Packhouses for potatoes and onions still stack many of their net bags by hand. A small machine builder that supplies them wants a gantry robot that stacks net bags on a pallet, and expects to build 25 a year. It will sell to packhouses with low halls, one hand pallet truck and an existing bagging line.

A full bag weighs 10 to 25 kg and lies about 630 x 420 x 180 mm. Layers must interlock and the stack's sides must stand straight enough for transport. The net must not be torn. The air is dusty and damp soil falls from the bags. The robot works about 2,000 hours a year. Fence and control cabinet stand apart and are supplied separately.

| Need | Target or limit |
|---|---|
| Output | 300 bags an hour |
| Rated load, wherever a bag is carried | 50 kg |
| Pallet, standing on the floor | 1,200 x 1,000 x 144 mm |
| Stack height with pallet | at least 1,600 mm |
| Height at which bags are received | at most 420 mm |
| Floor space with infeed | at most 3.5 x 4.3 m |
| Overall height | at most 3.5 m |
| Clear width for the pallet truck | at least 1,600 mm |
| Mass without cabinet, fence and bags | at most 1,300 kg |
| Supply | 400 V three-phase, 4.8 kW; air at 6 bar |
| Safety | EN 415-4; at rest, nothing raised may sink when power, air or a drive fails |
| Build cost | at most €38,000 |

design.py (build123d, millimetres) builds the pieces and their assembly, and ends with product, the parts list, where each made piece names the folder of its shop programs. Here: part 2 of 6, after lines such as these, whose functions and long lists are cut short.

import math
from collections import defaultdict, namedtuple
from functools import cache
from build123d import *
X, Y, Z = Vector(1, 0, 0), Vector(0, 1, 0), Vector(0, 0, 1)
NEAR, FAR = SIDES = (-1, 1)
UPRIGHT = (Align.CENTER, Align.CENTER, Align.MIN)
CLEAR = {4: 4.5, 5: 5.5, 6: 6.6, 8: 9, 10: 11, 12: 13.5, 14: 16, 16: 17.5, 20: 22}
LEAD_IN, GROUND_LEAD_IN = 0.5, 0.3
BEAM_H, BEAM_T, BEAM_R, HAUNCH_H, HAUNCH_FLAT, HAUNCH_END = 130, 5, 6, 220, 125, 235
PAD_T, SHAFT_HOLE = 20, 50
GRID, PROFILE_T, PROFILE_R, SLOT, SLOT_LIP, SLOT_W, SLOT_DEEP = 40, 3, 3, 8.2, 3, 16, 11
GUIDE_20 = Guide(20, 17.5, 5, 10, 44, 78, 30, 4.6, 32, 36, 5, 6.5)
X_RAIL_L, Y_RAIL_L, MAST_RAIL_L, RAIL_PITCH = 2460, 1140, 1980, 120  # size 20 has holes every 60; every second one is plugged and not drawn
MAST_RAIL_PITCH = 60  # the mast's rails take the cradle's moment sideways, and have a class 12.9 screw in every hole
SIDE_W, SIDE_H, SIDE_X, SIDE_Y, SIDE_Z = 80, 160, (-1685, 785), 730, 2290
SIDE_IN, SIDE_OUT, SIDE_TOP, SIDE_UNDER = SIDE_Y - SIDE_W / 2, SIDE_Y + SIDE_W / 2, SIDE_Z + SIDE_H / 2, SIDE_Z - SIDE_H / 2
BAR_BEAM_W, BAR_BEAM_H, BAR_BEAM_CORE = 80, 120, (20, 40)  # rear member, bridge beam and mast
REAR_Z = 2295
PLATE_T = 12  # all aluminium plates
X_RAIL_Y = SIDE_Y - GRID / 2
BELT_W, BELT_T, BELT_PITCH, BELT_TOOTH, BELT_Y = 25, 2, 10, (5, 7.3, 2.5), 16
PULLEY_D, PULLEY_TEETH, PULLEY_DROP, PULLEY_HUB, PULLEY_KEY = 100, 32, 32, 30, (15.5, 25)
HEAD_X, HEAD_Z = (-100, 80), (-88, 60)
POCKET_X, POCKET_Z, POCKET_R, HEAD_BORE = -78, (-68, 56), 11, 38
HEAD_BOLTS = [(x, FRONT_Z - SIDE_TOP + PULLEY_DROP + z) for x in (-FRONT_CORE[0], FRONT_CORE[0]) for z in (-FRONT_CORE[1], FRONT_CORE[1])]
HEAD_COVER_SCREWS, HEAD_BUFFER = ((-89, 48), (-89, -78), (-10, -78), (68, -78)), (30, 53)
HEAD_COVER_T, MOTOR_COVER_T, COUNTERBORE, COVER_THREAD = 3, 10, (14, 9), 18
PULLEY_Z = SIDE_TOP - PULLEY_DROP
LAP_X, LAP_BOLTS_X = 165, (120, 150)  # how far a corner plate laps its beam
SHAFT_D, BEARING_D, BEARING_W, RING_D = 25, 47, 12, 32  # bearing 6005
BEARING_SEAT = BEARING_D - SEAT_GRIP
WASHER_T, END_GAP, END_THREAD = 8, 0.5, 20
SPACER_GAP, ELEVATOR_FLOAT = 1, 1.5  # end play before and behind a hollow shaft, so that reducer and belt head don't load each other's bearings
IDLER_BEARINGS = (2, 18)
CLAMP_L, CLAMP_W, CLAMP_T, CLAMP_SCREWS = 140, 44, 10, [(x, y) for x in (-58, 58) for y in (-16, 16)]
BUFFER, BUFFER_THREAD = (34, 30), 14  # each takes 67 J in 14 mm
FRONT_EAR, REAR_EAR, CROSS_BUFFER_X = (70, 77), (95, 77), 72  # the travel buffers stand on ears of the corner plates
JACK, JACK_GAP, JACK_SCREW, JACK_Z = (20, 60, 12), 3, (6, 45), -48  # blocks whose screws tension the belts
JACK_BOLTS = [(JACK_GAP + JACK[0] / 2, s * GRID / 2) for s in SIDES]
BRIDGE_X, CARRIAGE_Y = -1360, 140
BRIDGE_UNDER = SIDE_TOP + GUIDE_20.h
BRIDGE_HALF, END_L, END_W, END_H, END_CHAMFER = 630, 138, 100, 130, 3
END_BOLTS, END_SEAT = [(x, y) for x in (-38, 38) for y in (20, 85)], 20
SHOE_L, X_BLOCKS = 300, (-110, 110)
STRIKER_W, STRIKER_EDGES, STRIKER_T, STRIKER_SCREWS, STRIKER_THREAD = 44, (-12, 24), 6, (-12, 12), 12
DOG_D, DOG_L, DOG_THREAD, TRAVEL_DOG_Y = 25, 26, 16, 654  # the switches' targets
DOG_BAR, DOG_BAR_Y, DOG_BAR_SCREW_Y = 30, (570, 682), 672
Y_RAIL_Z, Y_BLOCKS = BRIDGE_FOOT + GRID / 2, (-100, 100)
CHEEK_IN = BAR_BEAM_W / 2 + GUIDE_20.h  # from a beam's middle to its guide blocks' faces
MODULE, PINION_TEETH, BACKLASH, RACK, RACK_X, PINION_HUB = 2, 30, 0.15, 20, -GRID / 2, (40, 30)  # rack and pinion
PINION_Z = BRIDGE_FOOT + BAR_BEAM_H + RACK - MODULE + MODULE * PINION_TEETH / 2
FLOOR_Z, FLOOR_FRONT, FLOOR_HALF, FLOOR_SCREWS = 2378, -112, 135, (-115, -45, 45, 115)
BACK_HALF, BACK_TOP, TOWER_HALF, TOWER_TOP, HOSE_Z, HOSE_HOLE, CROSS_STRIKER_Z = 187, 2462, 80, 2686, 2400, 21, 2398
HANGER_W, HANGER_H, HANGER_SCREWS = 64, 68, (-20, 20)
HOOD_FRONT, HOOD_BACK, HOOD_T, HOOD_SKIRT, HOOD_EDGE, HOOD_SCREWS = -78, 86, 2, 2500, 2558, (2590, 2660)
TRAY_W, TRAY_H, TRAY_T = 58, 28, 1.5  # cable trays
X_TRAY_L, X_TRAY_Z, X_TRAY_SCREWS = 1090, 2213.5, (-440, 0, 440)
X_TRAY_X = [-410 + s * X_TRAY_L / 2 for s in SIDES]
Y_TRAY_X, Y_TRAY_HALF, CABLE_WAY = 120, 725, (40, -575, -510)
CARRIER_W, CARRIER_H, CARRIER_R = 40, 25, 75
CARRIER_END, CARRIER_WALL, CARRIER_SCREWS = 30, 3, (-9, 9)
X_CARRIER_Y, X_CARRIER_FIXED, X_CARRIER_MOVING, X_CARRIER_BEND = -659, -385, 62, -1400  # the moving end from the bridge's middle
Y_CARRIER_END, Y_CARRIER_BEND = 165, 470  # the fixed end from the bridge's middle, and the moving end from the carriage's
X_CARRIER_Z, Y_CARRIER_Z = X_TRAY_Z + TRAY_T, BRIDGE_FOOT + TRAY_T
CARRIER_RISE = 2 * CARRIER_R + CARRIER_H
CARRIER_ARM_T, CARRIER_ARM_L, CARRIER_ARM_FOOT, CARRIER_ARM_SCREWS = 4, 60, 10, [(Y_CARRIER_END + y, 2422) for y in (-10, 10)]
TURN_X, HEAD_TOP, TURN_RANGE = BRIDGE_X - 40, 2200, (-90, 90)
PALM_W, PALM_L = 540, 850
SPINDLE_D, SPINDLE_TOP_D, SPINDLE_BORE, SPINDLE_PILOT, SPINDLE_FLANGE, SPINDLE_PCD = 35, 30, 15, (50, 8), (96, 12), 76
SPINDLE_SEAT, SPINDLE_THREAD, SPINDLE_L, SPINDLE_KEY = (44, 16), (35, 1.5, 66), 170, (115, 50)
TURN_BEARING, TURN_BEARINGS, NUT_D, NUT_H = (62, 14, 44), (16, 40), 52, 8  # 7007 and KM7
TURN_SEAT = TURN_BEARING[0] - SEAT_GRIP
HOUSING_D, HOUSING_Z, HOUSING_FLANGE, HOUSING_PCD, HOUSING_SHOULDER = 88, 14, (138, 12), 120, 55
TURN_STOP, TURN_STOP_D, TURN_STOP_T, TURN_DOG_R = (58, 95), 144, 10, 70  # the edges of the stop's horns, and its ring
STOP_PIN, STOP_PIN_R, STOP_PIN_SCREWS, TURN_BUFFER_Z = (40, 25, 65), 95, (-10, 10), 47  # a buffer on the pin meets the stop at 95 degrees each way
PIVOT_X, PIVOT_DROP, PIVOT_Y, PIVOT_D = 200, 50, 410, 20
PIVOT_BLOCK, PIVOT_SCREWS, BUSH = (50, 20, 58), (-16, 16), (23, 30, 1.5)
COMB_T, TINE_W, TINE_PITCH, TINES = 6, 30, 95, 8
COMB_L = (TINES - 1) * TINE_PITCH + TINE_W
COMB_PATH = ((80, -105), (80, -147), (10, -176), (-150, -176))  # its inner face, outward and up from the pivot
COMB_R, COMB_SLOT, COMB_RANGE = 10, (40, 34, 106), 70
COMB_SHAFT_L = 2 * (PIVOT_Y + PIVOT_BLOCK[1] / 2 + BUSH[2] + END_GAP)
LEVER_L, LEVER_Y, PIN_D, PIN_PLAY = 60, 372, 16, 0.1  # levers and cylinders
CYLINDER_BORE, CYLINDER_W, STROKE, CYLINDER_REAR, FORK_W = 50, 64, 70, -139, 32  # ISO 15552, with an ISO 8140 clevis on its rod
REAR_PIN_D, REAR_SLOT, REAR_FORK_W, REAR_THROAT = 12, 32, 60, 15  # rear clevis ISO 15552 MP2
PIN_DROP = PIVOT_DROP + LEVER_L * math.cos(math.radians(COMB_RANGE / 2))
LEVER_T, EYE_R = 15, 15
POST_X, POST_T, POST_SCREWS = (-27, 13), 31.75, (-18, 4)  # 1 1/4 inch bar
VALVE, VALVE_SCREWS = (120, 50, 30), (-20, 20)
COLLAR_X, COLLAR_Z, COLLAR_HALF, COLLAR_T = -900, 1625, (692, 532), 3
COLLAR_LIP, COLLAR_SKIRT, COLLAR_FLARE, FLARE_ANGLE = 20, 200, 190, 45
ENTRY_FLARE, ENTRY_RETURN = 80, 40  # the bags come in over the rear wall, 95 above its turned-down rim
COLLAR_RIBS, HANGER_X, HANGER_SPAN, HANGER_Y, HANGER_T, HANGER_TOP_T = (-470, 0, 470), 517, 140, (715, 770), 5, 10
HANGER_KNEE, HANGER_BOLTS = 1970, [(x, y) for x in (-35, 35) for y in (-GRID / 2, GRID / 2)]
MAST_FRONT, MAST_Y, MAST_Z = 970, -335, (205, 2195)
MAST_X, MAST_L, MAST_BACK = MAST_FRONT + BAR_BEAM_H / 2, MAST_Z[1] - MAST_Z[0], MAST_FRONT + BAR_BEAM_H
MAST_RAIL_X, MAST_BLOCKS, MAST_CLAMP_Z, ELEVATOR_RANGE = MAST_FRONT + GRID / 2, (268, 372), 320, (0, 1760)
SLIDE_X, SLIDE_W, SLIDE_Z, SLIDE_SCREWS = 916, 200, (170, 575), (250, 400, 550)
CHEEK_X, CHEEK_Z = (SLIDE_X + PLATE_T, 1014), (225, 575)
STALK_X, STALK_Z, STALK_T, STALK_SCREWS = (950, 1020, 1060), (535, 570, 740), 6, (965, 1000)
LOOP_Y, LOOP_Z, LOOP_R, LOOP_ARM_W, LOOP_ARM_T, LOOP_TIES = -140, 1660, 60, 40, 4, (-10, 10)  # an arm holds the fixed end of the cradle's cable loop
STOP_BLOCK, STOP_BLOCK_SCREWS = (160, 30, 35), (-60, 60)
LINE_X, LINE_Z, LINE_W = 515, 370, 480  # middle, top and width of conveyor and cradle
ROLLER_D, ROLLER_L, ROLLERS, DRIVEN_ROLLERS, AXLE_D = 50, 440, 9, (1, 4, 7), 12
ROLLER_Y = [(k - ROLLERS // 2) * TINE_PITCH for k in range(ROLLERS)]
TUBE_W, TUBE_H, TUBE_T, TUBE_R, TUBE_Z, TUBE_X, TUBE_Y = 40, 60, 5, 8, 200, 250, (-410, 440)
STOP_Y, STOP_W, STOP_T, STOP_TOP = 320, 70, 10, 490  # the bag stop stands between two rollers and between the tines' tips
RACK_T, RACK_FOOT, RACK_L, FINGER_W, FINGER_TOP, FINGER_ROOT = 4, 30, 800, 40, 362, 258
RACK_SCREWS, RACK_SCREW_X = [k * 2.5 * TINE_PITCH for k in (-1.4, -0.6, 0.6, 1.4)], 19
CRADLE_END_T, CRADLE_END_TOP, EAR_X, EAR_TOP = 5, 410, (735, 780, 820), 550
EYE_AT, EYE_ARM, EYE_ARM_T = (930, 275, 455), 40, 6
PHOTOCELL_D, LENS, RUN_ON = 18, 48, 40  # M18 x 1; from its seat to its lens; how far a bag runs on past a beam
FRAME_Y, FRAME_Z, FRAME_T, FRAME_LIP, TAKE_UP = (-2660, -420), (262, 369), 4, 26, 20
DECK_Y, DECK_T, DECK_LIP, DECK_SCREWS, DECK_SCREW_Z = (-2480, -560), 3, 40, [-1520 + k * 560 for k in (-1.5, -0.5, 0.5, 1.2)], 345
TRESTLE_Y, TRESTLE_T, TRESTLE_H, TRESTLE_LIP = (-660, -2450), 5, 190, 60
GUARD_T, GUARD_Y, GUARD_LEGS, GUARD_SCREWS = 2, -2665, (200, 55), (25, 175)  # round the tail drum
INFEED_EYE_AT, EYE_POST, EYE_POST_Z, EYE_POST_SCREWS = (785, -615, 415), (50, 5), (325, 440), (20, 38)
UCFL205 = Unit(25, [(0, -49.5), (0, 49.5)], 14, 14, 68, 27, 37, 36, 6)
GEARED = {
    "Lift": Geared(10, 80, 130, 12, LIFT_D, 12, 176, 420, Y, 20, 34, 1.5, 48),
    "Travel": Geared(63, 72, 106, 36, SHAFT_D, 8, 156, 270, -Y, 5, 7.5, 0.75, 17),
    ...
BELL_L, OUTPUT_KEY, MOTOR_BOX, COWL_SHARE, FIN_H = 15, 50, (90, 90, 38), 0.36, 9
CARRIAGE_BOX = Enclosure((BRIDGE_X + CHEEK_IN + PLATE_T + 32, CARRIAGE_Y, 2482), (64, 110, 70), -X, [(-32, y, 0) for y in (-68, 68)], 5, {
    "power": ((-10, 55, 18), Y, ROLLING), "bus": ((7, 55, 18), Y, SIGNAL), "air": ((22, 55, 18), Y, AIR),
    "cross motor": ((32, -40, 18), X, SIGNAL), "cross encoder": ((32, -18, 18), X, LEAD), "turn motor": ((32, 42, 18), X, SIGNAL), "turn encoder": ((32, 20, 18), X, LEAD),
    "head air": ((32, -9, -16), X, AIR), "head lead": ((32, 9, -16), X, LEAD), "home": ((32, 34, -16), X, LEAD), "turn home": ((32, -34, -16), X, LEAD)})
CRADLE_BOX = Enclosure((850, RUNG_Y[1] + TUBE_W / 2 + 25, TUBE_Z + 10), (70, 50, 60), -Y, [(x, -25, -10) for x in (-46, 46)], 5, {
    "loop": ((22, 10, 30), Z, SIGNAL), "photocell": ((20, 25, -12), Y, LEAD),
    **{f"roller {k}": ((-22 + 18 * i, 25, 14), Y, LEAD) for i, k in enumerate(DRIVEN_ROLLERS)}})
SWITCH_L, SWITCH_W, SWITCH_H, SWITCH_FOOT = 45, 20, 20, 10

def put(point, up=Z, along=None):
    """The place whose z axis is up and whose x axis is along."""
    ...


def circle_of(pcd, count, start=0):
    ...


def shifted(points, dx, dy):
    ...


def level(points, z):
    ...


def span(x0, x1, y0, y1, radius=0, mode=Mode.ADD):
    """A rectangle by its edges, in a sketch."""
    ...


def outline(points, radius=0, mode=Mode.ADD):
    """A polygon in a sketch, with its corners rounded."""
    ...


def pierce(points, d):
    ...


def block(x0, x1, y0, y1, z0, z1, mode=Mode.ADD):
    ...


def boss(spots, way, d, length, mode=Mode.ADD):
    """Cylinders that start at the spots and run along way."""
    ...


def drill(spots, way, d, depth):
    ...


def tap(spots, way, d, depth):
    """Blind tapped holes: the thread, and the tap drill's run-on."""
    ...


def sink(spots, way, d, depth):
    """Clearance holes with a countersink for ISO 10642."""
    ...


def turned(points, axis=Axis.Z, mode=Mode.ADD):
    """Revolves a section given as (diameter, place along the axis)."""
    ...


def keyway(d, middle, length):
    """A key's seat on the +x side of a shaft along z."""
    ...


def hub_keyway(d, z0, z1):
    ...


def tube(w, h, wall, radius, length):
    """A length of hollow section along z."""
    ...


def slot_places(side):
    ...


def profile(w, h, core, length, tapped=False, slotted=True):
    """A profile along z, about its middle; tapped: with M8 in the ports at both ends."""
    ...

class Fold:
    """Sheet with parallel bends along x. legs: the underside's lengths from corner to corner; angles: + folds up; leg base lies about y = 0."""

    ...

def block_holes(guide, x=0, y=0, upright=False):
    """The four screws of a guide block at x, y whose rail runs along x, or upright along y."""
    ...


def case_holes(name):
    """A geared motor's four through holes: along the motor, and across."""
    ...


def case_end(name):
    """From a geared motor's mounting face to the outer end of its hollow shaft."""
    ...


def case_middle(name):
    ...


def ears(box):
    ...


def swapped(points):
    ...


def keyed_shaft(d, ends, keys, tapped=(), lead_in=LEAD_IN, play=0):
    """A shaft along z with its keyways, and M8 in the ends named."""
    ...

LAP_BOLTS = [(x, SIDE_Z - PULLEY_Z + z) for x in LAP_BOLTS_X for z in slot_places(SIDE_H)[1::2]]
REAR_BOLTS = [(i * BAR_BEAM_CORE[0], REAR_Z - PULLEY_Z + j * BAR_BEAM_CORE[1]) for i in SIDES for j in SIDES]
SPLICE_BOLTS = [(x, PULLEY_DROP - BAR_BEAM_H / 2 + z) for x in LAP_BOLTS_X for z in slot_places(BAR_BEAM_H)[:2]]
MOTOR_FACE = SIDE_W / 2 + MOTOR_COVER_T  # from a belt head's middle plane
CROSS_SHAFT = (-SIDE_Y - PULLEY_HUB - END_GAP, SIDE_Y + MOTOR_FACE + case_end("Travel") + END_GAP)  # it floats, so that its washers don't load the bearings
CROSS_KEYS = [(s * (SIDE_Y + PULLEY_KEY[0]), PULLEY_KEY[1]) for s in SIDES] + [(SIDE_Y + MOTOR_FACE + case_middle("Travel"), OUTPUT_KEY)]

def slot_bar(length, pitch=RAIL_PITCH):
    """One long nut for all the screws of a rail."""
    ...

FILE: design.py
def belt_head(hand):
    """Houses a pulley at a beam's end; the pocket opens toward hand * y, and toward the beam."""
    out = Y * hand
    with BuildPart() as part:
        block(*HEAD_X, -SIDE_W / 2, SIDE_W / 2, *HEAD_Z)
        with BuildSketch(Plane.XZ):
            span(POCKET_X, HEAD_X[1] + 2 * POCKET_R, *POCKET_Z, POCKET_R)
        extrude(amount=SIDE_W / 2, dir=out, mode=Mode.SUBTRACT)
        drill([(0, 0, 0)], -out, BEARING_SEAT, BEARING_W)
        drill([(0, 0, 0)], -out, HEAD_BORE, SIDE_W / 2)
        with Locations(put((0, 0, 0), -out)):
            Cone(BEARING_SEAT / 2 + LEAD_IN, BEARING_SEAT / 2, LEAD_IN, align=UPRIGHT, mode=Mode.SUBTRACT)
        drill([(x, 0, z) for x, z in HEAD_BOLTS], -out, *COUNTERBORE)
        drill([(x, 0, z) for x, z in HEAD_BOLTS], -out, CLEAR[8], SIDE_W / 2)
        tap([(x, hand * SIDE_W / 2, z) for x, z in HEAD_COVER_SCREWS], -out, 8, COVER_THREAD)
        tap([(HEAD_X[1], -hand * HEAD_BUFFER[0], HEAD_BUFFER[1])], -X, 6, BUFFER_THREAD)
    return part.part


@cache
def make_right_belt_head():
    return belt_head(1)


@cache
def make_left_belt_head():
    return belt_head(-1)


@cache
def make_head_cover():
    with BuildPart() as part:
        with BuildSketch():
            span(*HEAD_X, *HEAD_Z, 2)
            pierce(HEAD_COVER_SCREWS, CLEAR[8])
        extrude(amount=HEAD_COVER_T)
    return part.part


@cache
def make_motor_cover():
    with BuildPart() as part:
        with BuildSketch():
            span(*HEAD_X, *HEAD_Z, 2)
            pierce([(0, 0)], HEAD_BORE)
            pierce(case_holes("Travel"), 8)
        extrude(amount=MOTOR_COVER_T)
        sink(level(HEAD_COVER_SCREWS, 0), Z, 8, MOTOR_COVER_T)
    return part.part


def corner_outline(end, under, ear):
    """A corner plate with the ear that takes a travel buffer."""
    (x, z), top = ear, PULLEY_DROP - 5
    return [(end, under), (LAP_X, under), (LAP_X, top), (x, top), (x, z + BUFFER[0] / 2), (x - 30, z + BUFFER[0] / 2), (x - 60, top), (end, top)]


@cache
def make_front_corner_plate():
    with BuildPart() as part:
        with BuildSketch():
            outline(corner_outline(HEAD_X[0], HEAD_Z[0] + 5, FRONT_EAR), 5)
            pierce([(0, 0)], SHAFT_D + 5)
            pierce(HEAD_BOLTS + LAP_BOLTS, CLEAR[8])
        extrude(amount=PLATE_T)
        tap([(*FRONT_EAR, PLATE_T / 2)], -X, 6, BUFFER_THREAD)
    return part.part


def rear_corner_plate(face):
    """face: 0 or 1, the side that lies against the belt head."""
    with BuildPart() as part:
        with BuildSketch():
            outline(corner_outline(-HEAD_X[1], REAR_Z - BAR_BEAM_H / 2 - PULLEY_Z, REAR_EAR), 5)
            pierce([(0, 0), *HEAD_BOLTS], 8)
            pierce(LAP_BOLTS, CLEAR[8])
        extrude(amount=PLATE_T)
        sink(level(REAR_BOLTS, face * PLATE_T), Z * (1 - 2 * face), 8, PLATE_T)
        tap([(*REAR_EAR, PLATE_T / 2)], -X, 6, BUFFER_THREAD)
    return part.part


@cache
def make_near_rear_plate():
    return rear_corner_plate(0)


@cache
def make_far_rear_plate():
    return rear_corner_plate(1)


@cache
def make_jack_block():
    """Its origin lies under the tip of its screw, which pushes toward -x."""
    long, wide, high = JACK
    with BuildPart() as part:
        block(JACK_GAP, JACK_GAP + long, -wide / 2, wide / 2, 0, high)
        drill(level(JACK_BOLTS, 0), Z, CLEAR[8], high)
        drill([(JACK_GAP, 0, high / 2)], X, JACK_SCREW[0], long)
    return part.part


@cache
def make_cross_shaft():
    return keyed_shaft(SHAFT_D, CROSS_SHAFT, CROSS_KEYS, (0, 1), GROUND_LEAD_IN)


def ring(outside, bore, length):
    with BuildPart() as part:
        boss([(0, 0, 0)], Z, outside, length)
        drill([(0, 0, 0)], Z, bore, length)
        chamfer(part.edges().filter_by(GeomType.CIRCLE).group_by(SortBy.RADIUS)[-1], LEAD_IN)
    return part.part


@cache
def make_pulley_spacer():
    return ring(RING_D, SHAFT_D + 0.2, MOTOR_FACE - PULLEY_HUB - SPACER_GAP)


@cache
def make_idler_spacer():
    return ring(RING_D, SHAFT_D + 0.2, IDLER_BEARINGS[1] - IDLER_BEARINGS[0] - BEARING_W)


@cache
def make_end_washer():
    with BuildPart() as part:
        boss([(0, 0, 0)], Z, RING_D, WASHER_T)
        chamfer(part.edges().sort_by(Axis.Z)[-1], LEAD_IN)
        sink([(0, 0, WASHER_T)], -Z, 8, WASHER_T)
    return part.part


AXLE_END, IDLER_FOOT = IDLER_BEARINGS[1] + BEARING_W - END_GAP, BEARING_SEAT - 0.05
IDLER_AXLE = [(IDLER_FOOT - 2 * LEAD_IN, -BEARING_W), (IDLER_FOOT, LEAD_IN - BEARING_W), (IDLER_FOOT, 0), (RING_D, 0), (RING_D, IDLER_BEARINGS[0]),
              (SHAFT_D, IDLER_BEARINGS[0]), (SHAFT_D, AXLE_END - LEAD_IN), (SHAFT_D - 1, AXLE_END)]
IDLER_D, IDLER_Z, IDLER_SHOULDER = PULLEY_D - 2 * BELT_TOOTH[2], (IDLER_BEARINGS[0] - 1, IDLER_BEARINGS[1] + BEARING_W + 1), 41
BELT_FLANGE, BELT_LANE = PULLEY_D + 7, [BELT_Y + s * (BELT_W + 1) / 2 for s in SIDES]


@cache
def make_idler_axle():
    """Its foot sits in the belt head's bearing seat."""
    with BuildPart() as part:
        turned([(CLEAR[8], -BEARING_W), *IDLER_AXLE, (CLEAR[8], AXLE_END)])
    return part.part


IDLER_SEATS = [(BEARING_SEAT + 2 * LEAD_IN, IDLER_Z[1]), (BEARING_SEAT, IDLER_Z[1] - LEAD_IN), (BEARING_SEAT, IDLER_BEARINGS[1]), (IDLER_SHOULDER, IDLER_BEARINGS[1])]
IDLER_SEATS += [(d, sum(IDLER_Z) - z) for d, z in reversed(IDLER_SEATS)]


@cache
def make_idler_roller():
    """Two flanges keep the belt on it."""
    (z0, z1), c = IDLER_Z, LEAD_IN
    lane = [(BELT_FLANGE, BELT_LANE[0]), (IDLER_D, BELT_LANE[0]), (IDLER_D, BELT_LANE[1]), (BELT_FLANGE, BELT_LANE[1])]
    with BuildPart() as part:
        turned([(BELT_FLANGE - 2 * c, z0), (BELT_FLANGE, z0 + c), *lane, (BELT_FLANGE, z1 - c), (BELT_FLANGE - 2 * c, z1), *IDLER_SEATS])
    return part.part


TRAY = Fold(TRAY_T, TRAY_T, [TRAY_H, TRAY_W, TRAY_H], [90, 90], 1)
X_TRAY_SCREW_Z = SIDE_UNDER + GRID / 2


def travel_tray_blank():
    with BuildSketch() as blank:
        span(-X_TRAY_L / 2, X_TRAY_L / 2, *TRAY.edges, 3)
        pierce([(x, s * TRAY.flat(2, X_TRAY_SCREW_Z - X_TRAY_Z)) for x in X_TRAY_SCREWS for s in SIDES], CLEAR[8])  # the key goes through the other wall
        pierce([(X_CARRIER_FIXED - X_TRAY_X[1], X_CARRIER_Y + SIDE_IN - TRAY_W / 2 + y) for y in CARRIER_SCREWS], CLEAR[5])
    return blank.sketch


@cache
def make_travel_tray():
    with BuildPart() as part:
        add(TRAY.bent(travel_tray_blank()))
    return part.part


# ---------------------------------------------------------------- bridge and carriage

BELT_SIDE = SIDE_Y + BELT_Y
BELT_BACK = PULLEY_D / 2 + BELT_T  # from the pulley's axis
TURN_DX = TURN_X - BRIDGE_X
BACK_X = CHEEK_IN + PLATE_T
Y_SWITCH = (BACK_HALF - 40, FLOOR_Z + 14)
BUFFER_Y = SIDE_IN - PLATE_T / 2
CARRIER_ARM_Z = (CARRIER_ARM_SCREWS[0][1] - CARRIER_ARM_FOOT, Y_CARRIER_Z + CARRIER_RISE + CARRIER_ARM_T)
CARRIER_ARM = Fold(CARRIER_ARM_T, CARRIER_ARM_T, [CARRIER_ARM_Z[1] - CARRIER_ARM_Z[0], CARRIER_ARM_L], [90], 0)
PINION_X = RACK_X - RACK / 2
PINION_SHAFT = (PINION_X + END_GAP, BACK_X + case_end("Cross") - END_GAP)
PINION_KEYS = [(PINION_X + PINION_HUB[1] / 2, PULLEY_KEY[1]), (BACK_X + case_middle("Cross"), OUTPUT_KEY)]
HOOD_D = HOOD_BACK - HOOD_FRONT
HOOD = Fold(HOOD_T, HOOD_T, [HOOD_D, 2 * (TOWER_HALF + HOOD_T), HOOD_D], [90, 90], 1)


@cache
def make_bridge_beam():
    return profile(BAR_BEAM_W, BAR_BEAM_H, BAR_BEAM_CORE, 2 * BRIDGE_HALF, tapped=True)


@cache
def make_bridge_slot_bar():
    return slot_bar(Y_RAIL_L)


END_PORTS = [(i * BAR_BEAM_CORE[0], END_L, BAR_BEAM_H / 2 + j * BAR_BEAM_CORE[1]) for i in SIDES for j in SIDES]


@cache
def make_end_block():
    """The beam's screws go in through its deep counterbores."""
    with BuildPart() as part:
        block(-END_W / 2, END_W / 2, 0, END_L, 0, END_H)
        chamfer(part.edges().group_by(Axis.Z)[-1], END_CHAMFER)
        drill(END_PORTS, -Y, COUNTERBORE[0], END_L - END_SEAT)
        drill(END_PORTS, -Y, CLEAR[8], END_L)
        tap(level(END_BOLTS, 0), Z, 8, 20)
    return part.part


@cache
def make_bridge_shoe():
    """Rides on two guide blocks; y runs outward from its inner edge. It has the holes of both ends of the bridge."""
    rail = X_RAIL_Y - BRIDGE_HALF
    with BuildPart() as part:
        with BuildSketch():
            span(-SHOE_L / 2, SHOE_L / 2, 0, END_L, 8)
            pierce(END_BOLTS, CLEAR[8])
            pierce(shifted(CLAMP_SCREWS, 0, BELT_SIDE - BRIDGE_HALF), CLEAR[5])
            pierce([(s * Y_TRAY_X, rail) for s in SIDES], 5)
            pierce([(-X_CARRIER_MOVING, y - X_CARRIER_Y - BRIDGE_HALF) for y in CARRIER_SCREWS], 5)
            pierce([(Y_TRAY_X, y - BRIDGE_HALF) for y in (TRAVEL_DOG_Y, DOG_BAR_SCREW_Y)], CLEAR[6])
        extrude(amount=PLATE_T)
        sink(level([p for x in X_BLOCKS for p in block_holes(GUIDE_20, x, rail)], PLATE_T), -Z, 5, PLATE_T)
        tap([(s * CROSS_BUFFER_X, 0, PLATE_T / 2) for s in SIDES], Y, 6, BUFFER_THREAD)
        for s in SIDES:
            tap([(s * SHOE_L / 2, BUFFER_Y - BRIDGE_HALF + y, PLATE_T / 2) for y in STRIKER_SCREWS], X * -s, 6, STRIKER_THREAD)
    return part.part


@cache
def make_striker():
    """Lies on a plate's edge, and meets a buffer with its whole face."""
    with BuildPart() as part:
        with BuildSketch():
            span(-STRIKER_W / 2, STRIKER_W / 2, *STRIKER_EDGES, 3)
        extrude(amount=STRIKER_T)
        sink([(x, 0, STRIKER_T) for x in STRIKER_SCREWS], -Z, 6, STRIKER_T)
    return part.part


def peg(d, length, screw, thread):
    """Hangs from its tapped end."""
    with BuildPart() as part:
        boss([(0, 0, 0)], -Z, d, length)
        chamfer(part.edges().filter_by(GeomType.CIRCLE), LEAD_IN)
        tap([(0, 0, 0)], -Z, screw, thread)
    return part.part


@cache
def make_switch_dog():
    return peg(DOG_D, DOG_L, 6, DOG_THREAD)


@cache
def make_dog_bar():
    """Under the far shoe: the cross axis's home switch sees its flank, and the travel dog hangs from it."""
    with BuildPart() as part:
        block(-DOG_BAR / 2, DOG_BAR / 2, *DOG_BAR_Y, -DOG_BAR, 0)
        drill([(0, TRAVEL_DOG_Y, 0)], -Z, CLEAR[6], DOG_BAR)
        tap([(0, DOG_BAR_SCREW_Y, 0)], -Z, 6, DOG_THREAD)
    return part.part


@cache
def make_carrier_spacer():
    """Holds the travel chain's moving end clear of the shoe's screws and striker."""
    with BuildPart() as part:
        with BuildSketch():
            RectangleRounded(CARRIER_END, CARRIER_W, 3)
            pierce([(0, y) for y in CARRIER_SCREWS], CLEAR[5])
        extrude(amount=BRIDGE_UNDER - X_CARRIER_Z - CARRIER_RISE)
    return part.part


def carrier_arm_blank():
    with BuildSketch() as blank:
        span(-CARRIER_W / 2, CARRIER_W / 2, *CARRIER_ARM.edges, 4)
        pierce([(y - Y_CARRIER_END, CARRIER_ARM.flat(0, CARRIER_ARM_FOOT)) for y, _ in CARRIER_ARM_SCREWS], CLEAR[5])
    return blank.sketch


@cache
def make_carrier_arm():
    """Stands on the carriage's back, and holds the cross chain's moving end over its tray."""
    with BuildPart() as part:
        add(CARRIER_ARM.bent(carrier_arm_blank()))
        drill([(0, CARRIER_ARM.legs[0] / 2, Y_TRAY_X - BACK_X + x) for x in CARRIER_SCREWS], -Y, 5, CARRIER_ARM_T)
    return part.part


def clamp_spacer(thick):
    """Lies on the belt's back."""
    with BuildPart() as part:
        with BuildSketch():
            Rectangle(CLAMP_L, CLAMP_W)
            pierce(CLAMP_SCREWS, CLEAR[5])
        extrude(amount=thick)
    return part.part


@cache
def make_travel_clamp_spacer():
    return clamp_spacer(BRIDGE_UNDER - PULLEY_Z - BELT_BACK)


def cross_tray_blank():
    wide, y0, y1 = CABLE_WAY
    with BuildSketch() as blank:
        span(-Y_TRAY_HALF, Y_TRAY_HALF, *TRAY.edges, 3)
        span(y0, y1, -wide / 2, wide / 2, 6, Mode.SUBTRACT)
        pierce([(s * X_RAIL_Y, 0) for s in SIDES] + [(Y_CARRIER_END, x) for x in CARRIER_SCREWS], CLEAR[5])
        pierce([(TRAVEL_DOG_Y, 0), (DOG_BAR_SCREW_Y, 0)], CLEAR[6])
    return blank.sketch


@cache
def make_cross_tray():
    with BuildPart() as part:
        add(TRAY.bent(cross_tray_blank()))
    return part.part


@cache
def make_carriage_floor():
    """Lies under the bridge beam; x and y from the carriage's middle."""
    with BuildPart() as part:
        with BuildSketch() as plan:
            span(FLOOR_FRONT, CHEEK_IN, -FLOOR_HALF, FLOOR_HALF)
            fillet(plan.vertices().group_by(Axis.X)[0], 25)
            pierce([(TURN_DX, 0)], SHAFT_HOLE)
            pierce(shifted(TURN_SCREWS, TURN_DX, 0), CLEAR[8])
            pierce([(-CHEEK_IN - PLATE_T / 2, y + dy) for y in Y_BLOCKS for dy in HANGER_SCREWS], CLEAR[6])
        extrude(amount=PLATE_T)
        tap([(CHEEK_IN, y, PLATE_T / 2) for y in FLOOR_SCREWS], -X, 6, 16)
    return part.part


@cache
def make_carriage_back():
    """Its tower carries the cross drive; y is the height over the carriage's floor."""
    wide, top = BACK_TOP - FLOOR_Z, TOWER_TOP - FLOOR_Z
    half = [(BACK_HALF, 0), (BACK_HALF, wide - 30), (FLOOR_HALF, wide), (TOWER_HALF, wide), (TOWER_HALF, top)]
    with BuildPart() as part:
        with BuildSketch():
            outline(half + [(-x, y) for x, y in reversed(half)], 3)
            pierce([(0, PINION_Z - FLOOR_Z)], HEAD_BORE + 6)
            pierce([(0, HOSE_Z - FLOOR_Z)], HOSE_HOLE)
            pierce([*shifted(case_holes("Cross"), 0, PINION_Z - FLOOR_Z), (Y_SWITCH[0], Y_SWITCH[1] - FLOOR_Z)], 8)
            pierce([p for y in Y_BLOCKS for p in block_holes(GUIDE_20, y, Y_RAIL_Z - FLOOR_Z)], CLEAR[5])
            pierce([(y, PLATE_T / 2) for y in FLOOR_SCREWS], CLEAR[6])
            pierce([(p.Y - CARRIAGE_Y, p.Z - FLOOR_Z) for p in ears(CARRIAGE_BOX)], CARRIAGE_BOX.screw)
            pierce(shifted(CARRIER_ARM_SCREWS, 0, -FLOOR_Z), 5)
        extrude(amount=PLATE_T)
        for s in SIDES:
            tap([(s * TOWER_HALF, z - FLOOR_Z, PLATE_T / 2) for z in HOOD_SCREWS], X * -s, 5, 12)
            tap([(s * BACK_HALF, CROSS_STRIKER_Z - FLOOR_Z + z, PLATE_T / 2) for z in STRIKER_SCREWS], X * -s, 6, STRIKER_THREAD)
    return part.part


@cache
def make_carriage_hanger():
    with BuildPart() as part:
        with BuildSketch() as plan:
            span(-HANGER_W / 2, HANGER_W / 2, 0, HANGER_H)
            fillet(plan.vertices().group_by(Axis.Y)[-1], 5)
            pierce(block_holes(GUIDE_20, 0, Y_RAIL_Z - FLOOR_Z - PLATE_T), CLEAR[5])
        extrude(amount=PLATE_T)
        tap([(x, 0, PLATE_T / 2) for x in HANGER_SCREWS], Y, 6, 15)
    return part.part


def hood_blank():
    """x runs down from the hood's top; its front hangs before the beam, its sides clear the rack."""
    step, edge = HOOD.flat(2, -BAR_BEAM_W / 2 - 6 - HOOD_FRONT), HOOD.edges[1]
    half = [(0, edge), (TOWER_TOP - HOOD_EDGE, edge), (TOWER_TOP - HOOD_EDGE, step), (TOWER_TOP - HOOD_SKIRT, step)]
    with BuildSketch() as blank:
        outline(half + [(x, -y) for x, y in reversed(half)], 1)
        pierce([(TOWER_TOP - z, s * HOOD.flat(2, CHEEK_IN + PLATE_T / 2 - HOOD_FRONT)) for z in HOOD_SCREWS for s in SIDES], CLEAR[5])
    return blank.sketch


@cache
def make_hood():
    with BuildPart() as part:
        add(HOOD.bent(hood_blank()))
    return part.part


@cache
def make_hood_lid():
    with BuildPart() as part:
        with BuildSketch():
            RectangleRounded(HOOD_D, HOOD.legs[1], 2 * HOOD_T)
        extrude(amount=HOOD_T)
    return part.part


def involute_gap():
    """The space between two teeth of the pinion, about +x."""
    pitch_r, pressure = MODULE * PINION_TEETH / 2, math.radians(20)
    base_r, root_r, tip_r = pitch_r * math.cos(pressure), pitch_r - 1.25 * MODULE, pitch_r + MODULE + 0.5

    def flank(r, side):
        a = math.acos(min(base_r / r, 1))
        turn = (math.pi * MODULE / 2 + BACKLASH) / (2 * pitch_r) + math.tan(a) - a - math.tan(pressure) + pressure
        return Vector(r * math.cos(turn), side * r * math.sin(turn))

    radii = [base_r + (tip_r - base_r) * k / 5 for k in range(6)]
    edges = [Edge.make_spline([flank(r, s) for r in radii]) for s in SIDES]
    edges += [Edge.make_line(flank(root_r, s), flank(base_r, s)) for s in SIDES]
    edges += [Edge.make_line(flank(r, -1), flank(r, 1)) for r in (root_r, tip_r)]
    return Face(Wire(edges))


PINION_D = MODULE * (PINION_TEETH + 2)


@cache
def make_pinion():
    with BuildPart() as part:
        with BuildSketch():
            Circle(PINION_D / 2)
            with PolarLocations(0, PINION_TEETH, 180 / PINION_TEETH):
                add(involute_gap(), mode=Mode.SUBTRACT)
        extrude(amount=RACK)
        boss([(0, 0, RACK)], Z, PINION_HUB[0], PINION_HUB[1] - RACK)
        drill([(0, 0, 0)], Z, SHAFT_D + 0.02, PINION_HUB[1])
        hub_keyway(SHAFT_D, 0, PINION_HUB[1])
    return part.part


def collared(ends, collar):
    """The outline of a 25 mm shaft with a collar between two places."""
    (z0, z1), (a, b), c = ends, collar, LEAD_IN
    start = [(SHAFT_D - 2 * c, z0), (SHAFT_D, z0 + c), (SHAFT_D, a), (RING_D, a)] if a > z0 else [(RING_D - 2 * c, z0), (RING_D, z0 + c)]
    return [*start, (RING_D, b), (SHAFT_D, b), (SHAFT_D, z1 - c), (SHAFT_D - 2 * c, z1)]


PINION_SHAFT_OUTLINE = collared(PINION_SHAFT, (PINION_X + PINION_HUB[1], BACK_X))


@cache
def make_pinion_shaft():
    with BuildPart() as part:
        turned([(0, PINION_SHAFT[0]), *PINION_SHAFT_OUTLINE, (0, PINION_SHAFT[1])])
        for middle, length in PINION_KEYS:
            keyway(SHAFT_D, middle, length)
        for end in (0, 1):
            tap([(0, 0, PINION_SHAFT[end])], Z * (1 - 2 * end), 8, END_THREAD)
    return part.part


# ---------------------------------------------------------------- turning head

HOUSING_TOP = FLOOR_Z - GEARED["Turn"].stand - GEARED["Turn"].thick - HEAD_TOP
SPINDLE = [(SPINDLE_PILOT[0] - 1.05, -SPINDLE_PILOT[1]), (SPINDLE_PILOT[0] - 0.05, LEAD_IN - SPINDLE_PILOT[1]), (SPINDLE_PILOT[0] - 0.05, 0), (SPINDLE_FLANGE[0], 0),
           (SPINDLE_FLANGE[0], SPINDLE_FLANGE[1] - 1), (SPINDLE_FLANGE[0] - 2, SPINDLE_FLANGE[1]), (SPINDLE_SEAT[0], SPINDLE_FLANGE[1]), SPINDLE_SEAT, (SPINDLE_D, SPINDLE_SEAT[1]),
           (SPINDLE_D, SPINDLE_THREAD[2] - 2), (SPINDLE_D - 2, SPINDLE_THREAD[2] - 1), (SPINDLE_TOP_D, SPINDLE_THREAD[2] - 1), (SPINDLE_TOP_D, SPINDLE_L - LEAD_IN), (SPINDLE_TOP_D - 1, SPINDLE_L)]
HOUSING_OUTSIDE = [(HOUSING_D - 2, HOUSING_Z), (HOUSING_D, HOUSING_Z + 1), (HOUSING_D, HOUSING_TOP - HOUSING_FLANGE[1]), (HOUSING_FLANGE[0], HOUSING_TOP - HOUSING_FLANGE[1]), (HOUSING_FLANGE[0], HOUSING_TOP)]
HOUSING_INSIDE = [(TURN_SEAT + 1, HOUSING_TOP), (TURN_SEAT, HOUSING_TOP - LEAD_IN), (TURN_SEAT, TURN_BEARINGS[1]), (HOUSING_SHOULDER, TURN_BEARINGS[1]),
                  (HOUSING_SHOULDER, TURN_BEARINGS[0] + TURN_BEARING[1]), (TURN_SEAT, TURN_BEARINGS[0] + TURN_BEARING[1]), (TURN_SEAT, HOUSING_Z + LEAD_IN), (TURN_SEAT + 1, HOUSING_Z)]

TURN_SCREWS = circle_of(HOUSING_PCD, 4, 45)
POST_SPOTS = [(s * (CYLINDER_REAR + x), s * LEVER_Y) for s in SIDES for x in POST_SCREWS]
TURN_STOP_Z, TURN_SWITCH_Y = HOUSING_TOP - HOUSING_FLANGE[1] - TURN_STOP_T, -SWITCH_L / 2


@cache
def make_spindle():
    """Hollow, for the head's air and lead; M35 x 1.5 for the KM7 locknut."""
    with BuildPart() as part:
        turned([(SPINDLE_BORE, -SPINDLE_PILOT[1]), *SPINDLE, (SPINDLE_BORE, SPINDLE_L)])
        drill(level(circle_of(SPINDLE_PCD, 6, 30), 0), Z, 8, SPINDLE_FLANGE[1])
        keyway(SPINDLE_TOP_D, *SPINDLE_KEY)
    return part.part


@cache
def make_spindle_housing():
    with BuildPart() as part:
        turned(HOUSING_OUTSIDE + HOUSING_INSIDE)
        drill(level(TURN_SCREWS, HOUSING_TOP), -Z, CLEAR[8], HOUSING_FLANGE[1])
    return part.part


@cache
def make_turn_stop():
    """Lies under the housing's flange; each horn carries a striker for the stop pin's buffers, and the home switch hangs between them."""
    half = STOP_PIN_R + STRIKER_W / 2
    with BuildPart() as part:
        with BuildSketch() as plan:
            Circle(TURN_STOP_D / 2)
            span(*TURN_STOP, -half, half, 3)
            fillet(plan.vertices().filter_by(lambda v: v.X > 0 and abs(v.Y) < TURN_STOP_D / 2), 10)
            pierce([(0, 0)], HOUSING_D + 2)
            pierce(TURN_SCREWS, CLEAR[8])
            pierce([(TURN_DOG_R, TURN_SWITCH_Y)], 8)
        extrude(amount=TURN_STOP_T)
        tap([(TURN_STOP[0], s * STOP_PIN_R + y, TURN_STOP_T / 2) for s in SIDES for y in STRIKER_SCREWS], X, 6, STRIKER_THREAD)
    return part.part


@cache
def make_stop_pin():
    """Stands on the head plate, with a buffer on each flank."""
    with BuildPart() as part:
        Box(*STOP_PIN, align=UPRIGHT)
        tap([(x, 0, 0) for x in STOP_PIN_SCREWS], Z, 10, END_THREAD + 2)
        drill([(0, -STOP_PIN[1] / 2, TURN_BUFFER_Z)], Y, 6, STOP_PIN[1])
    return part.part


@cache
def make_head_plate():
    pivots = [(i * PIVOT_X + dx, j * PIVOT_Y) for i in SIDES for j in SIDES for dx in PIVOT_SCREWS]
    with BuildPart() as part:
        with BuildSketch():
            RectangleRounded(PALM_W, PALM_L, 12)
            pierce([(0, 0)], SPINDLE_PILOT[0])
            pierce(circle_of(SPINDLE_PCD, 6, 30), CLEAR[8])
            pierce(TURN_SCREWS, 15)  # for the key
            pierce([(x, LEVER_Y) for x in VALVE_SCREWS], 5)
            pierce([(x - STOP_PIN_R, 0) for x in STOP_PIN_SCREWS], CLEAR[10])
            pierce([(TURN_DOG_R, 0)], CLEAR[6])
        extrude(amount=PLATE_T)
        sink(level(pivots + POST_SPOTS, PLATE_T), -Z, 8, PLATE_T)
    return part.part


@cache
def make_pivot_block():
    """Hangs under the head plate; its origin is the comb's pivot."""
    wide, thick, high = PIVOT_BLOCK
    top = PIVOT_DROP - PLATE_T
    with BuildPart() as part:
        block(-wide / 2, wide / 2, top - high, top, -thick / 2, thick / 2)
        with Locations((0, 0, thick / 2)):
            CounterSinkHole(BUSH[0] / 2, BUSH[0] / 2 + LEAD_IN, thick, counter_sink_angle=90)
        tap([(x, top, 0) for x in PIVOT_SCREWS], -Y, 8, 20)
    return part.part


@cache
def make_cylinder_post():
    """Fills the slot of the cylinder's rear clevis; its origin is that clevis's pin."""
    top = PIN_DROP - PLATE_T
    with BuildPart() as part:
        block(*POST_X, -EYE_R, top, -POST_T / 2, POST_T / 2)
        with Locations((0, 0, POST_T / 2)):
            CounterSinkHole(REAR_PIN_D / 2, REAR_PIN_D / 2 + LEAD_IN, POST_T, counter_sink_angle=90)
        tap([(x, top, 0) for x in POST_SCREWS], -Y, 8, 20)
    return part.part


def comb_fold():
    """The comb's section, from a tangent to its shaft to the tines' tips; gives the fold and its place about the pivot."""
    elbow, r = Vector(*COMB_PATH[0]), PIVOT_D / 2
    slope = math.atan2(elbow.Y, elbow.X) - math.asin(r / elbow.length)
    way = Vector(math.cos(slope), math.sin(slope))
    corners = [Vector(-way.Y, way.X) * r - way * 4, *(Vector(*p) for p in COMB_PATH)]
    steps = [b - a for a, b in zip(corners, corners[1:])]
    headings = [math.degrees(math.atan2(s.Y, s.X)) % 360 for s in steps]
    fold = Fold(COMB_T, COMB_R, [s.length for s in steps], [b - a for a, b in zip(headings, headings[1:])], 0)
    middle = (corners[0] + corners[1]) / 2
    return fold, put((middle.X, 0, middle.Y), Vector(-way.Y, 0, way.X), -Y)


COMB, COMB_PLACE = comb_fold()


def comb_blank():
    wide, v0, v1 = COMB_SLOT
    gaps = [(k - (TINES - 2) / 2) * TINE_PITCH for k in range(TINES - 1)]  # one for each roller that it passes
    with BuildSketch() as blank:
        span(-COMB_L / 2, COMB_L / 2, *COMB.edges)
        for x in gaps:
            span(x - wide / 2, x + wide / 2, COMB.flat(0, v0), COMB.flat(0, v1), 10, Mode.SUBTRACT)
            span(x - (TINE_PITCH - TINE_W) / 2, x + (TINE_PITCH - TINE_W) / 2, COMB.flat(1, 26), COMB.edges[1] + 20, 6, Mode.SUBTRACT)
        fillet(blank.vertices().group_by(Axis.Y)[-1], TINE_W / 2 - 1)  # round tips don't snag the net
    return blank.sketch


@cache
def make_comb():
    with BuildPart() as part:
        add(COMB.bent(comb_blank()))
    return part.part


@cache
def make_comb_shaft():
    return keyed_shaft(PIVOT_D, (-COMB_SHAFT_L / 2, COMB_SHAFT_L / 2), (), (0, 1))


@cache
def make_comb_lever():
    with BuildPart() as part:
        with BuildSketch():
            Circle(20)
            with Locations((LEVER_L, 0)):
                Circle(EYE_R)
            span(0, LEVER_L, -EYE_R, EYE_R)
            pierce([(0, 0)], PIVOT_D + 0.3)
            pierce([(LEVER_L, 0)], PIN_D + PIN_PLAY)
        extrude(amount=LEVER_T / 2, both=True)
    return part.part


# The clevises' pins: shank, grip and head, and the groove, thickness, outside and mouth of the DIN 6799 clip
Pin = namedtuple("Pin", "d grip head groove clip_t clip_d mouth")
CLEVIS_PIN, REAR_PIN = Pin(PIN_D, FORK_W, 22, 12, 1.3, 23, 10.4), Pin(REAR_PIN_D - 0.05, REAR_FORK_W, 18, 9, 1.1, 18.5, 7.6)


def pin_outline(pin):
    half = pin.grip / 2
    return [(pin.head - 1, -half - 3), (pin.head, -half - 2.5), (pin.head, -half), (pin.d, -half), (pin.d, half + 4.5), (pin.d - 1, half + 5)]


def clip_groove(pin):
    start = pin.grip / 2 + 0.4
    return start, start + pin.clip_t + 0.05


def headed_pin(pin):
    points, (z0, z1) = pin_outline(pin), clip_groove(pin)
    with BuildPart() as part:
        turned([(0, points[0][1]), *points, (0, points[-1][1])])
        turned([(pin.groove, z0), (pin.d + 1, z0), (pin.d + 1, z1), (pin.groove, z1)], mode=Mode.SUBTRACT)
    return part.part


@cache
def make_clevis_pin():
    return headed_pin(CLEVIS_PIN)


@cache
def make_rear_pin():
    return headed_pin(REAR_PIN)


# ---------------------------------------------------------------- collar

COLLAR_WALL = Fold(COLLAR_T, COLLAR_T, [COLLAR_LIP, COLLAR_SKIRT, COLLAR_FLARE], [90, FLARE_ANGLE], 1)
ENTRY_WALL = Fold(COLLAR_T, COLLAR_T, [COLLAR_LIP, COLLAR_SKIRT, ENTRY_FLARE, ENTRY_RETURN], [90, FLARE_ANGLE, 90], 1)
FLARE_OUT = math.sin(math.radians(FLARE_ANGLE))


def collar_wall_blank(half, lap, wall=COLLAR_WALL):
    """The underside is the smooth inner face; lap: how far the skirt reaches past its neighbour."""
    (a, b), (c, d) = wall.flats[1:3]
    rim = half + (d - c) * FLARE_OUT
    flare = [(half, c), (rim, d)] + [(rim, wall.edges[1])] * (wall is ENTRY_WALL)
    skirt = [(half, a), (half + lap, a), (half + lap, b), (half, b)] if lap else []
    side = [(half, wall.edges[0]), *skirt, *flare]
    with BuildSketch() as blank:
        outline(side + [(-x, y) for x, y in reversed(side)])
    return blank.sketch


@cache
def make_collar_side():
    with BuildPart() as part:
        add(COLLAR_WALL.bent(collar_wall_blank(COLLAR_HALF[0], COLLAR_T)))
    return part.part


@cache
def make_collar_end():
    with BuildPart() as part:
        add(COLLAR_WALL.bent(collar_wall_blank(COLLAR_HALF[1], 0)))
    return part.part


@cache
def make_collar_entry():
    """The rear wall, low and with its edge turned down, so that a sagging net passes over it."""
    with BuildPart() as part:
        add(ENTRY_WALL.bent(collar_wall_blank(COLLAR_HALF[1], 0, ENTRY_WALL)))
    return part.part


def collar_seat(flare=COLLAR_FLARE):
    """The edge that lies on a wall's outer face, outward and up from the wall's inner bottom corner."""
    t, snipe = COLLAR_T, 6
    knee = COLLAR_SKIRT - t * math.tan(math.radians(FLARE_ANGLE / 2))
    reach = (flare - 4) * FLARE_OUT
    return [(COLLAR_LIP - 4, t), (t + snipe, t), (t, t + snipe), (t, knee - snipe), (t + snipe * FLARE_OUT, knee + snipe * FLARE_OUT), (t + reach, knee + reach)]


def collar_rib(flare):
    seat = collar_seat(flare)
    with BuildPart() as part:
        with BuildSketch():
            outline([*seat, (seat[-1][0], seat[-1][1] - 8)])
        extrude(amount=COLLAR_T / 2, both=True)
    return part.part


@cache
def make_collar_rib():
    return collar_rib(COLLAR_FLARE)


@cache
def make_entry_rib():
    return collar_rib(ENTRY_FLARE - ENTRY_RETURN - COLLAR_T)


@cache
def make_hanger_cheek():
    (inner, outer), top = (y - COLLAR_HALF[1] for y in HANGER_Y), SIDE_UNDER - HANGER_TOP_T - COLLAR_Z
    seat = collar_seat()
    with BuildPart() as part:
        with BuildSketch():
            outline([*seat, (inner, seat[-1][1]), (inner, top), (outer, top), (outer, HANGER_KNEE - COLLAR_Z)])
        extrude(amount=HANGER_T / 2, both=True)
    return part.part


HANGER_WEB_H = SIDE_UNDER - HANGER_TOP_T - HANGER_KNEE + 10


@cache
def make_hanger_web():
    with BuildPart() as part:
        with BuildSketch():
            span(-(HANGER_SPAN - HANGER_T) / 2, (HANGER_SPAN - HANGER_T) / 2, -HANGER_WEB_H, 0)
        extrude(amount=HANGER_T)
    return part.part


@cache
def make_hanger_top():
    """Slotted, to centre the collar over the pallet."""
    wide = HANGER_SPAN / 2 + HANGER_T / 2 + 5
    with BuildPart() as part:
        with BuildSketch():
            RectangleRounded(2 * wide, SIDE_W, 3)
            with Locations(*HANGER_BOLTS):
                SlotOverall(16, 10, rotation=90, mode=Mode.SUBTRACT)
        extrude(amount=HANGER_TOP_T)
    return part.part


# ---------------------------------------------------------------- elevator and cradle

MAST_PULLEY_X = MAST_FRONT + PULLEY_DROP
MAST_PULLEY_Z = (MAST_Z[0] - HEAD_X[1], MAST_Z[1] + HEAD_X[1])
MAST_SPACER_T = MAST_PULLEY_X - BELT_BACK - CHEEK_X[0]
ELEVATOR_SHAFT = (-BEARING_W - 10, MOTOR_FACE + case_end("Elevator") + ELEVATOR_FLOAT)
ELEVATOR_SHAFT_OUTLINE = collared(ELEVATOR_SHAFT, (ELEVATOR_SHAFT[0], -BEARING_W))
ELEVATOR_KEYS = [PULLEY_KEY, (MOTOR_FACE + case_middle("Elevator"), OUTPUT_KEY)]
TUBE_TOP, TUBE_L = TUBE_Z + TUBE_H / 2, TUBE_Y[1] - TUBE_Y[0]
RUNG_L, CRADLE_ARM_X = 2 * TUBE_X - TUBE_W, LINE_X + TUBE_X + TUBE_W / 2
CRADLE_ARM_L = SLIDE_X - CRADLE_ARM_X
ROLLER_Z = LINE_Z - ROLLER_D / 2
ROLLER_RACK = Fold(RACK_T, RACK_T, [RACK_FOOT + RACK_T, FINGER_TOP - TUBE_TOP], [90], 0)
SPLICE_BACK, SPLICE_STEP = HEAD_Z[0] + 5, -15


@cache
def make_mast():
    return profile(BAR_BEAM_W, BAR_BEAM_H, BAR_BEAM_CORE, MAST_L)


@cache
def make_mast_slot_bar():
    return slot_bar(MAST_RAIL_L, MAST_RAIL_PITCH)


@cache
def make_splice_plate():
    """Joins a belt head to the mast, and leaves the front slot to the rail."""
    back, front, step = SPLICE_BACK, 17, SPLICE_STEP
    with BuildPart() as part:
        with BuildSketch():
            outline([(-HEAD_X[1], back), (LAP_X, back), (LAP_X, step), (HEAD_X[1] - 3, step), (HEAD_X[1] - 3, front), (-HEAD_X[1], front)], 5)
            pierce([(0, 0), *HEAD_BOLTS], 8)
            pierce(SPLICE_BOLTS, CLEAR[8])
        extrude(amount=PLATE_T)
    return part.part


@cache
def make_splice_cover():
    """Shuts the top head and ties its open side to the mast, so that the belt pulls between two plates."""
    (x0, x1), (back, front) = HEAD_X, HEAD_Z
    with BuildPart() as part:
        with BuildSketch():
            outline([(x0, back), (LAP_X, back), (LAP_X, SPLICE_STEP), (x1 - 3, SPLICE_STEP), (x1 - 3, front), (x0, front)], 5)
            pierce([*HEAD_COVER_SCREWS, *SPLICE_BOLTS], CLEAR[8])
        extrude(amount=PLATE_T)
    return part.part


@cache
def make_elevator_shaft():
    with BuildPart() as part:
        turned([(0, ELEVATOR_SHAFT[0]), *ELEVATOR_SHAFT_OUTLINE, (0, ELEVATOR_SHAFT[1])])
        for middle, length in ELEVATOR_KEYS:
            keyway(SHAFT_D, middle, length)
        tap([(0, 0, ELEVATOR_SHAFT[1])], -Z, 8, END_THREAD)
    return part.part


@cache
def make_elevator_clamp_spacer():
    return clamp_spacer(MAST_SPACER_T)


@cache
def make_stop_block():
    """Behind the slide plate; its ends meet the mast's buffers."""
    with BuildPart() as part:
        Box(*STOP_BLOCK, align=UPRIGHT)
        tap([(x, 0, 0) for x in STOP_BLOCK_SCREWS], Z, 8, 18)
    return part.part


@cache
def make_slide_plate():
    """The cradle's upright; y is the height over its lower edge."""
    z0, z1 = SLIDE_Z
    with BuildPart() as part:
        with BuildSketch():
            span(-SLIDE_W / 2, SLIDE_W / 2, 0, z1 - z0, 6)
            pierce([(s * (CHEEK_IN + PLATE_T / 2), z - z0) for s in SIDES for z in SLIDE_SCREWS], CLEAR[6])
            pierce(shifted(swapped(CLAMP_SCREWS), BELT_Y, MAST_CLAMP_Z - z0), CLEAR[5])
            pierce([(-HEAD_BUFFER[0], MAST_CLAMP_Z - z0 + z) for z in STOP_BLOCK_SCREWS], CLEAR[8])
        extrude(amount=PLATE_T)
    return part.part


@cache
def make_slide_cheek():
    (x0, x1), (z0, z1) = CHEEK_X, CHEEK_Z
    with BuildPart() as part:
        with BuildSketch() as plan:
            span(0, x1 - x0, 0, z1 - z0)
            fillet(plan.vertices().group_by(Axis.X)[-1], 8)
            pierce([p for z in MAST_BLOCKS for p in block_holes(GUIDE_20, MAST_RAIL_X - x0, z - z0, True)], CLEAR[5])
            pierce([(x - x0, sum(STALK_Z[:2]) / 2 - z0) for x in STALK_SCREWS], CLEAR[6])
        extrude(amount=PLATE_T)
        tap([(0, z - z0, PLATE_T / 2) for z in SLIDE_SCREWS], X, 6, 20)
    return part.part


@cache
def make_cable_stalk():
    """The cradle's cable loop is tied to its head, and the limit switches see its stem."""
    (x0, x1, x2), (z0, z1, z2) = ([v - k[0] for v in k] for k in (STALK_X, STALK_Z))
    with BuildPart() as part:
        with BuildSketch():
            outline([(x0, z0), (x2, z0), (x2, z2), (x1, z2), (x1, z1), (x0, z1)], 5)
            pierce([(x - STALK_X[0], z1 / 2) for x in STALK_SCREWS], 6)
            pierce([(x, z2 - 20) for x in (x1 + 10, x2 - 10)], 7)
        extrude(amount=STALK_T)
    return part.part


@cache
def make_loop_arm():
    """On the mast's back; the cradle's cable loop is tied to its end, clear of the stalk and the head."""
    reach = LOOP_Y - MAST_Y
    with BuildPart() as part:
        with BuildSketch():
            span(-BAR_BEAM_W / 2, reach + 25, -LOOP_ARM_W / 2, LOOP_ARM_W / 2, 4)
            pierce([(x, 0) for x in slot_places(BAR_BEAM_W)], CLEAR[8])
            pierce([(reach + x, 0) for x in LOOP_TIES], 7)
        extrude(amount=LOOP_ARM_T)
    return part.part


@cache
def make_cradle_tube():
    """Tapped right through, so that one tube serves both sides."""
    with BuildPart() as part:
        tube(TUBE_W, TUBE_H, TUBE_T, TUBE_R, TUBE_L)
        for s in SIDES:
            drill([(LINE_W / 2 + RACK_SCREW_X - TUBE_X, s * TUBE_H / 2, y - TUBE_Y[0]) for y in RACK_SCREWS], Y * -s, 5, TUBE_T)
    return part.part


@cache
def make_cradle_rung():
    with BuildPart() as part:
        tube(TUBE_W, TUBE_H, TUBE_T, TUBE_R, RUNG_L)
    return part.part


@cache
def make_cradle_arm():
    with BuildPart() as part:
        tube(TUBE_W, TUBE_H, TUBE_T, TUBE_R, CRADLE_ARM_L)
        drill([(TUBE_W / 2, 0, p.X - CRADLE_ARM_X) for p in ears(CRADLE_BOX)], -X, CRADLE_BOX.screw, TUBE_T)
    return part.part


@cache
def make_cradle_end():
    """Closes the cradle's far end."""
    z0, left = TUBE_Z - TUBE_H / 2, -TUBE_X - TUBE_W / 2
    foot, peak, right = (x - LINE_X for x in EAR_X)
    with BuildPart() as part:
        with BuildSketch():
            outline([(left, 0), (right, 0), (right, EAR_TOP - z0), (peak, EAR_TOP - z0), (foot, CRADLE_END_TOP - z0), (left, CRADLE_END_TOP - z0)], 6)
            span(left + 60, foot - 20, TUBE_H + 20, CRADLE_END_TOP - z0 - 45, 20, Mode.SUBTRACT)  # lets soil out
        extrude(amount=CRADLE_END_T)
    return part.part


@cache
def make_bag_stop():
    """Halts a bag in the middle of the rollers, where the head takes it; y is the height over the tubes' middle."""
    with BuildPart() as part:
        with BuildSketch() as plan:
            span(-STOP_W / 2, STOP_W / 2, TUBE_R - TUBE_H / 2, STOP_TOP - TUBE_Z)
            fillet(plan.vertices().group_by(Axis.Y)[-1], 25)
        extrude(amount=STOP_T)
    return part.part


@cache
def make_photocell_arm():
    """From the cradle's rear tube outward, and up beside the open comb."""
    x, z, half = EYE_AT[0] - CRADLE_ARM_X, EYE_AT[2] - TUBE_Z, EYE_ARM / 2
    with BuildPart() as part:
        with BuildSketch() as plan:
            outline([(0, -half), (x + half, -half), (x + half, z + half), (x - half, z + half), (x - half, half), (0, half)])
            fillet(plan.vertices().filter_by_position(Axis.X, 1, x + half), 10)
            pierce([(x, z)], PHOTOCELL_D)
        extrude(amount=EYE_ARM_T)
    return part.part


def roller_rack_blank():
    """A finger for each roller; the combs' tines pass between them."""
    root, tip = (ROLLER_RACK.flat(1, z - TUBE_TOP) for z in (FINGER_ROOT, FINGER_TOP))
    with BuildSketch() as blank:
        span(-RACK_L / 2, RACK_L / 2, *ROLLER_RACK.edges)
        for y in ROLLER_Y[:-1]:
            span(y + FINGER_W / 2, y + TINE_PITCH - FINGER_W / 2, root, tip + 20, 8, Mode.SUBTRACT)
        fillet(blank.vertices().group_by(Axis.Y)[-1], 14)
        pierce([(y, ROLLER_RACK.flat(1, ROLLER_Z - TUBE_TOP)) for y in ROLLER_Y], CLEAR[8])
    return blank.sketch


@cache
def make_roller_rack():
    with BuildPart() as part:
        add(ROLLER_RACK.bent(roller_rack_blank()))
        drill([(y, ROLLER_RACK.legs[0] / 2 - RACK_T - RACK_SCREW_X, 0) for y in RACK_SCREWS], Z, CLEAR[5], RACK_T)
    return part.part


# ---------------------------------------------------------------- conveyor

FRAME_MID, FRAME_H = sum(FRAME_Z) / 2, FRAME_Z[1] - FRAME_Z[0]
CONVEYOR_FRAME = Fold(FRAME_T, FRAME_T, [FRAME_LIP, FRAME_H, FRAME_LIP], [90, 90], 1)
DECK = Fold(DECK_T, DECK_T, [DECK_LIP, LINE_W - 2 * FRAME_T, DECK_LIP], [90, 90], 1)
TRESTLE = Fold(TRESTLE_T, BEAM_R, [TRESTLE_LIP, TRESTLE_H, TRESTLE_LIP], [90, -90], 1)
TRESTLE_Z = FRAME_Z[0] - TRESTLE_T - TRESTLE_H / 2
JOURNAL_OUT = LINE_W / 2 + UCFL205.ring_l + 4
DRIVE_SHAFT = (-LINE_W / 2 - case_end("Conveyor"), JOURNAL_OUT)
DRIVE_KEYS = [(-LINE_W / 2 - case_middle("Conveyor"), OUTPUT_KEY)]
GUARD = Fold(GUARD_T, GUARD_T, [GUARD_LEGS[0], FRAME_H + 2 * GUARD_T + 1, GUARD_LEGS[1]], [90, 90], 1)
EYE_POST_Y = INFEED_EYE_AT[1] - LENS + EYE_POST[1]
EYE_POST_BOLTS = [EYE_POST_Y - y for y in EYE_POST_SCREWS]
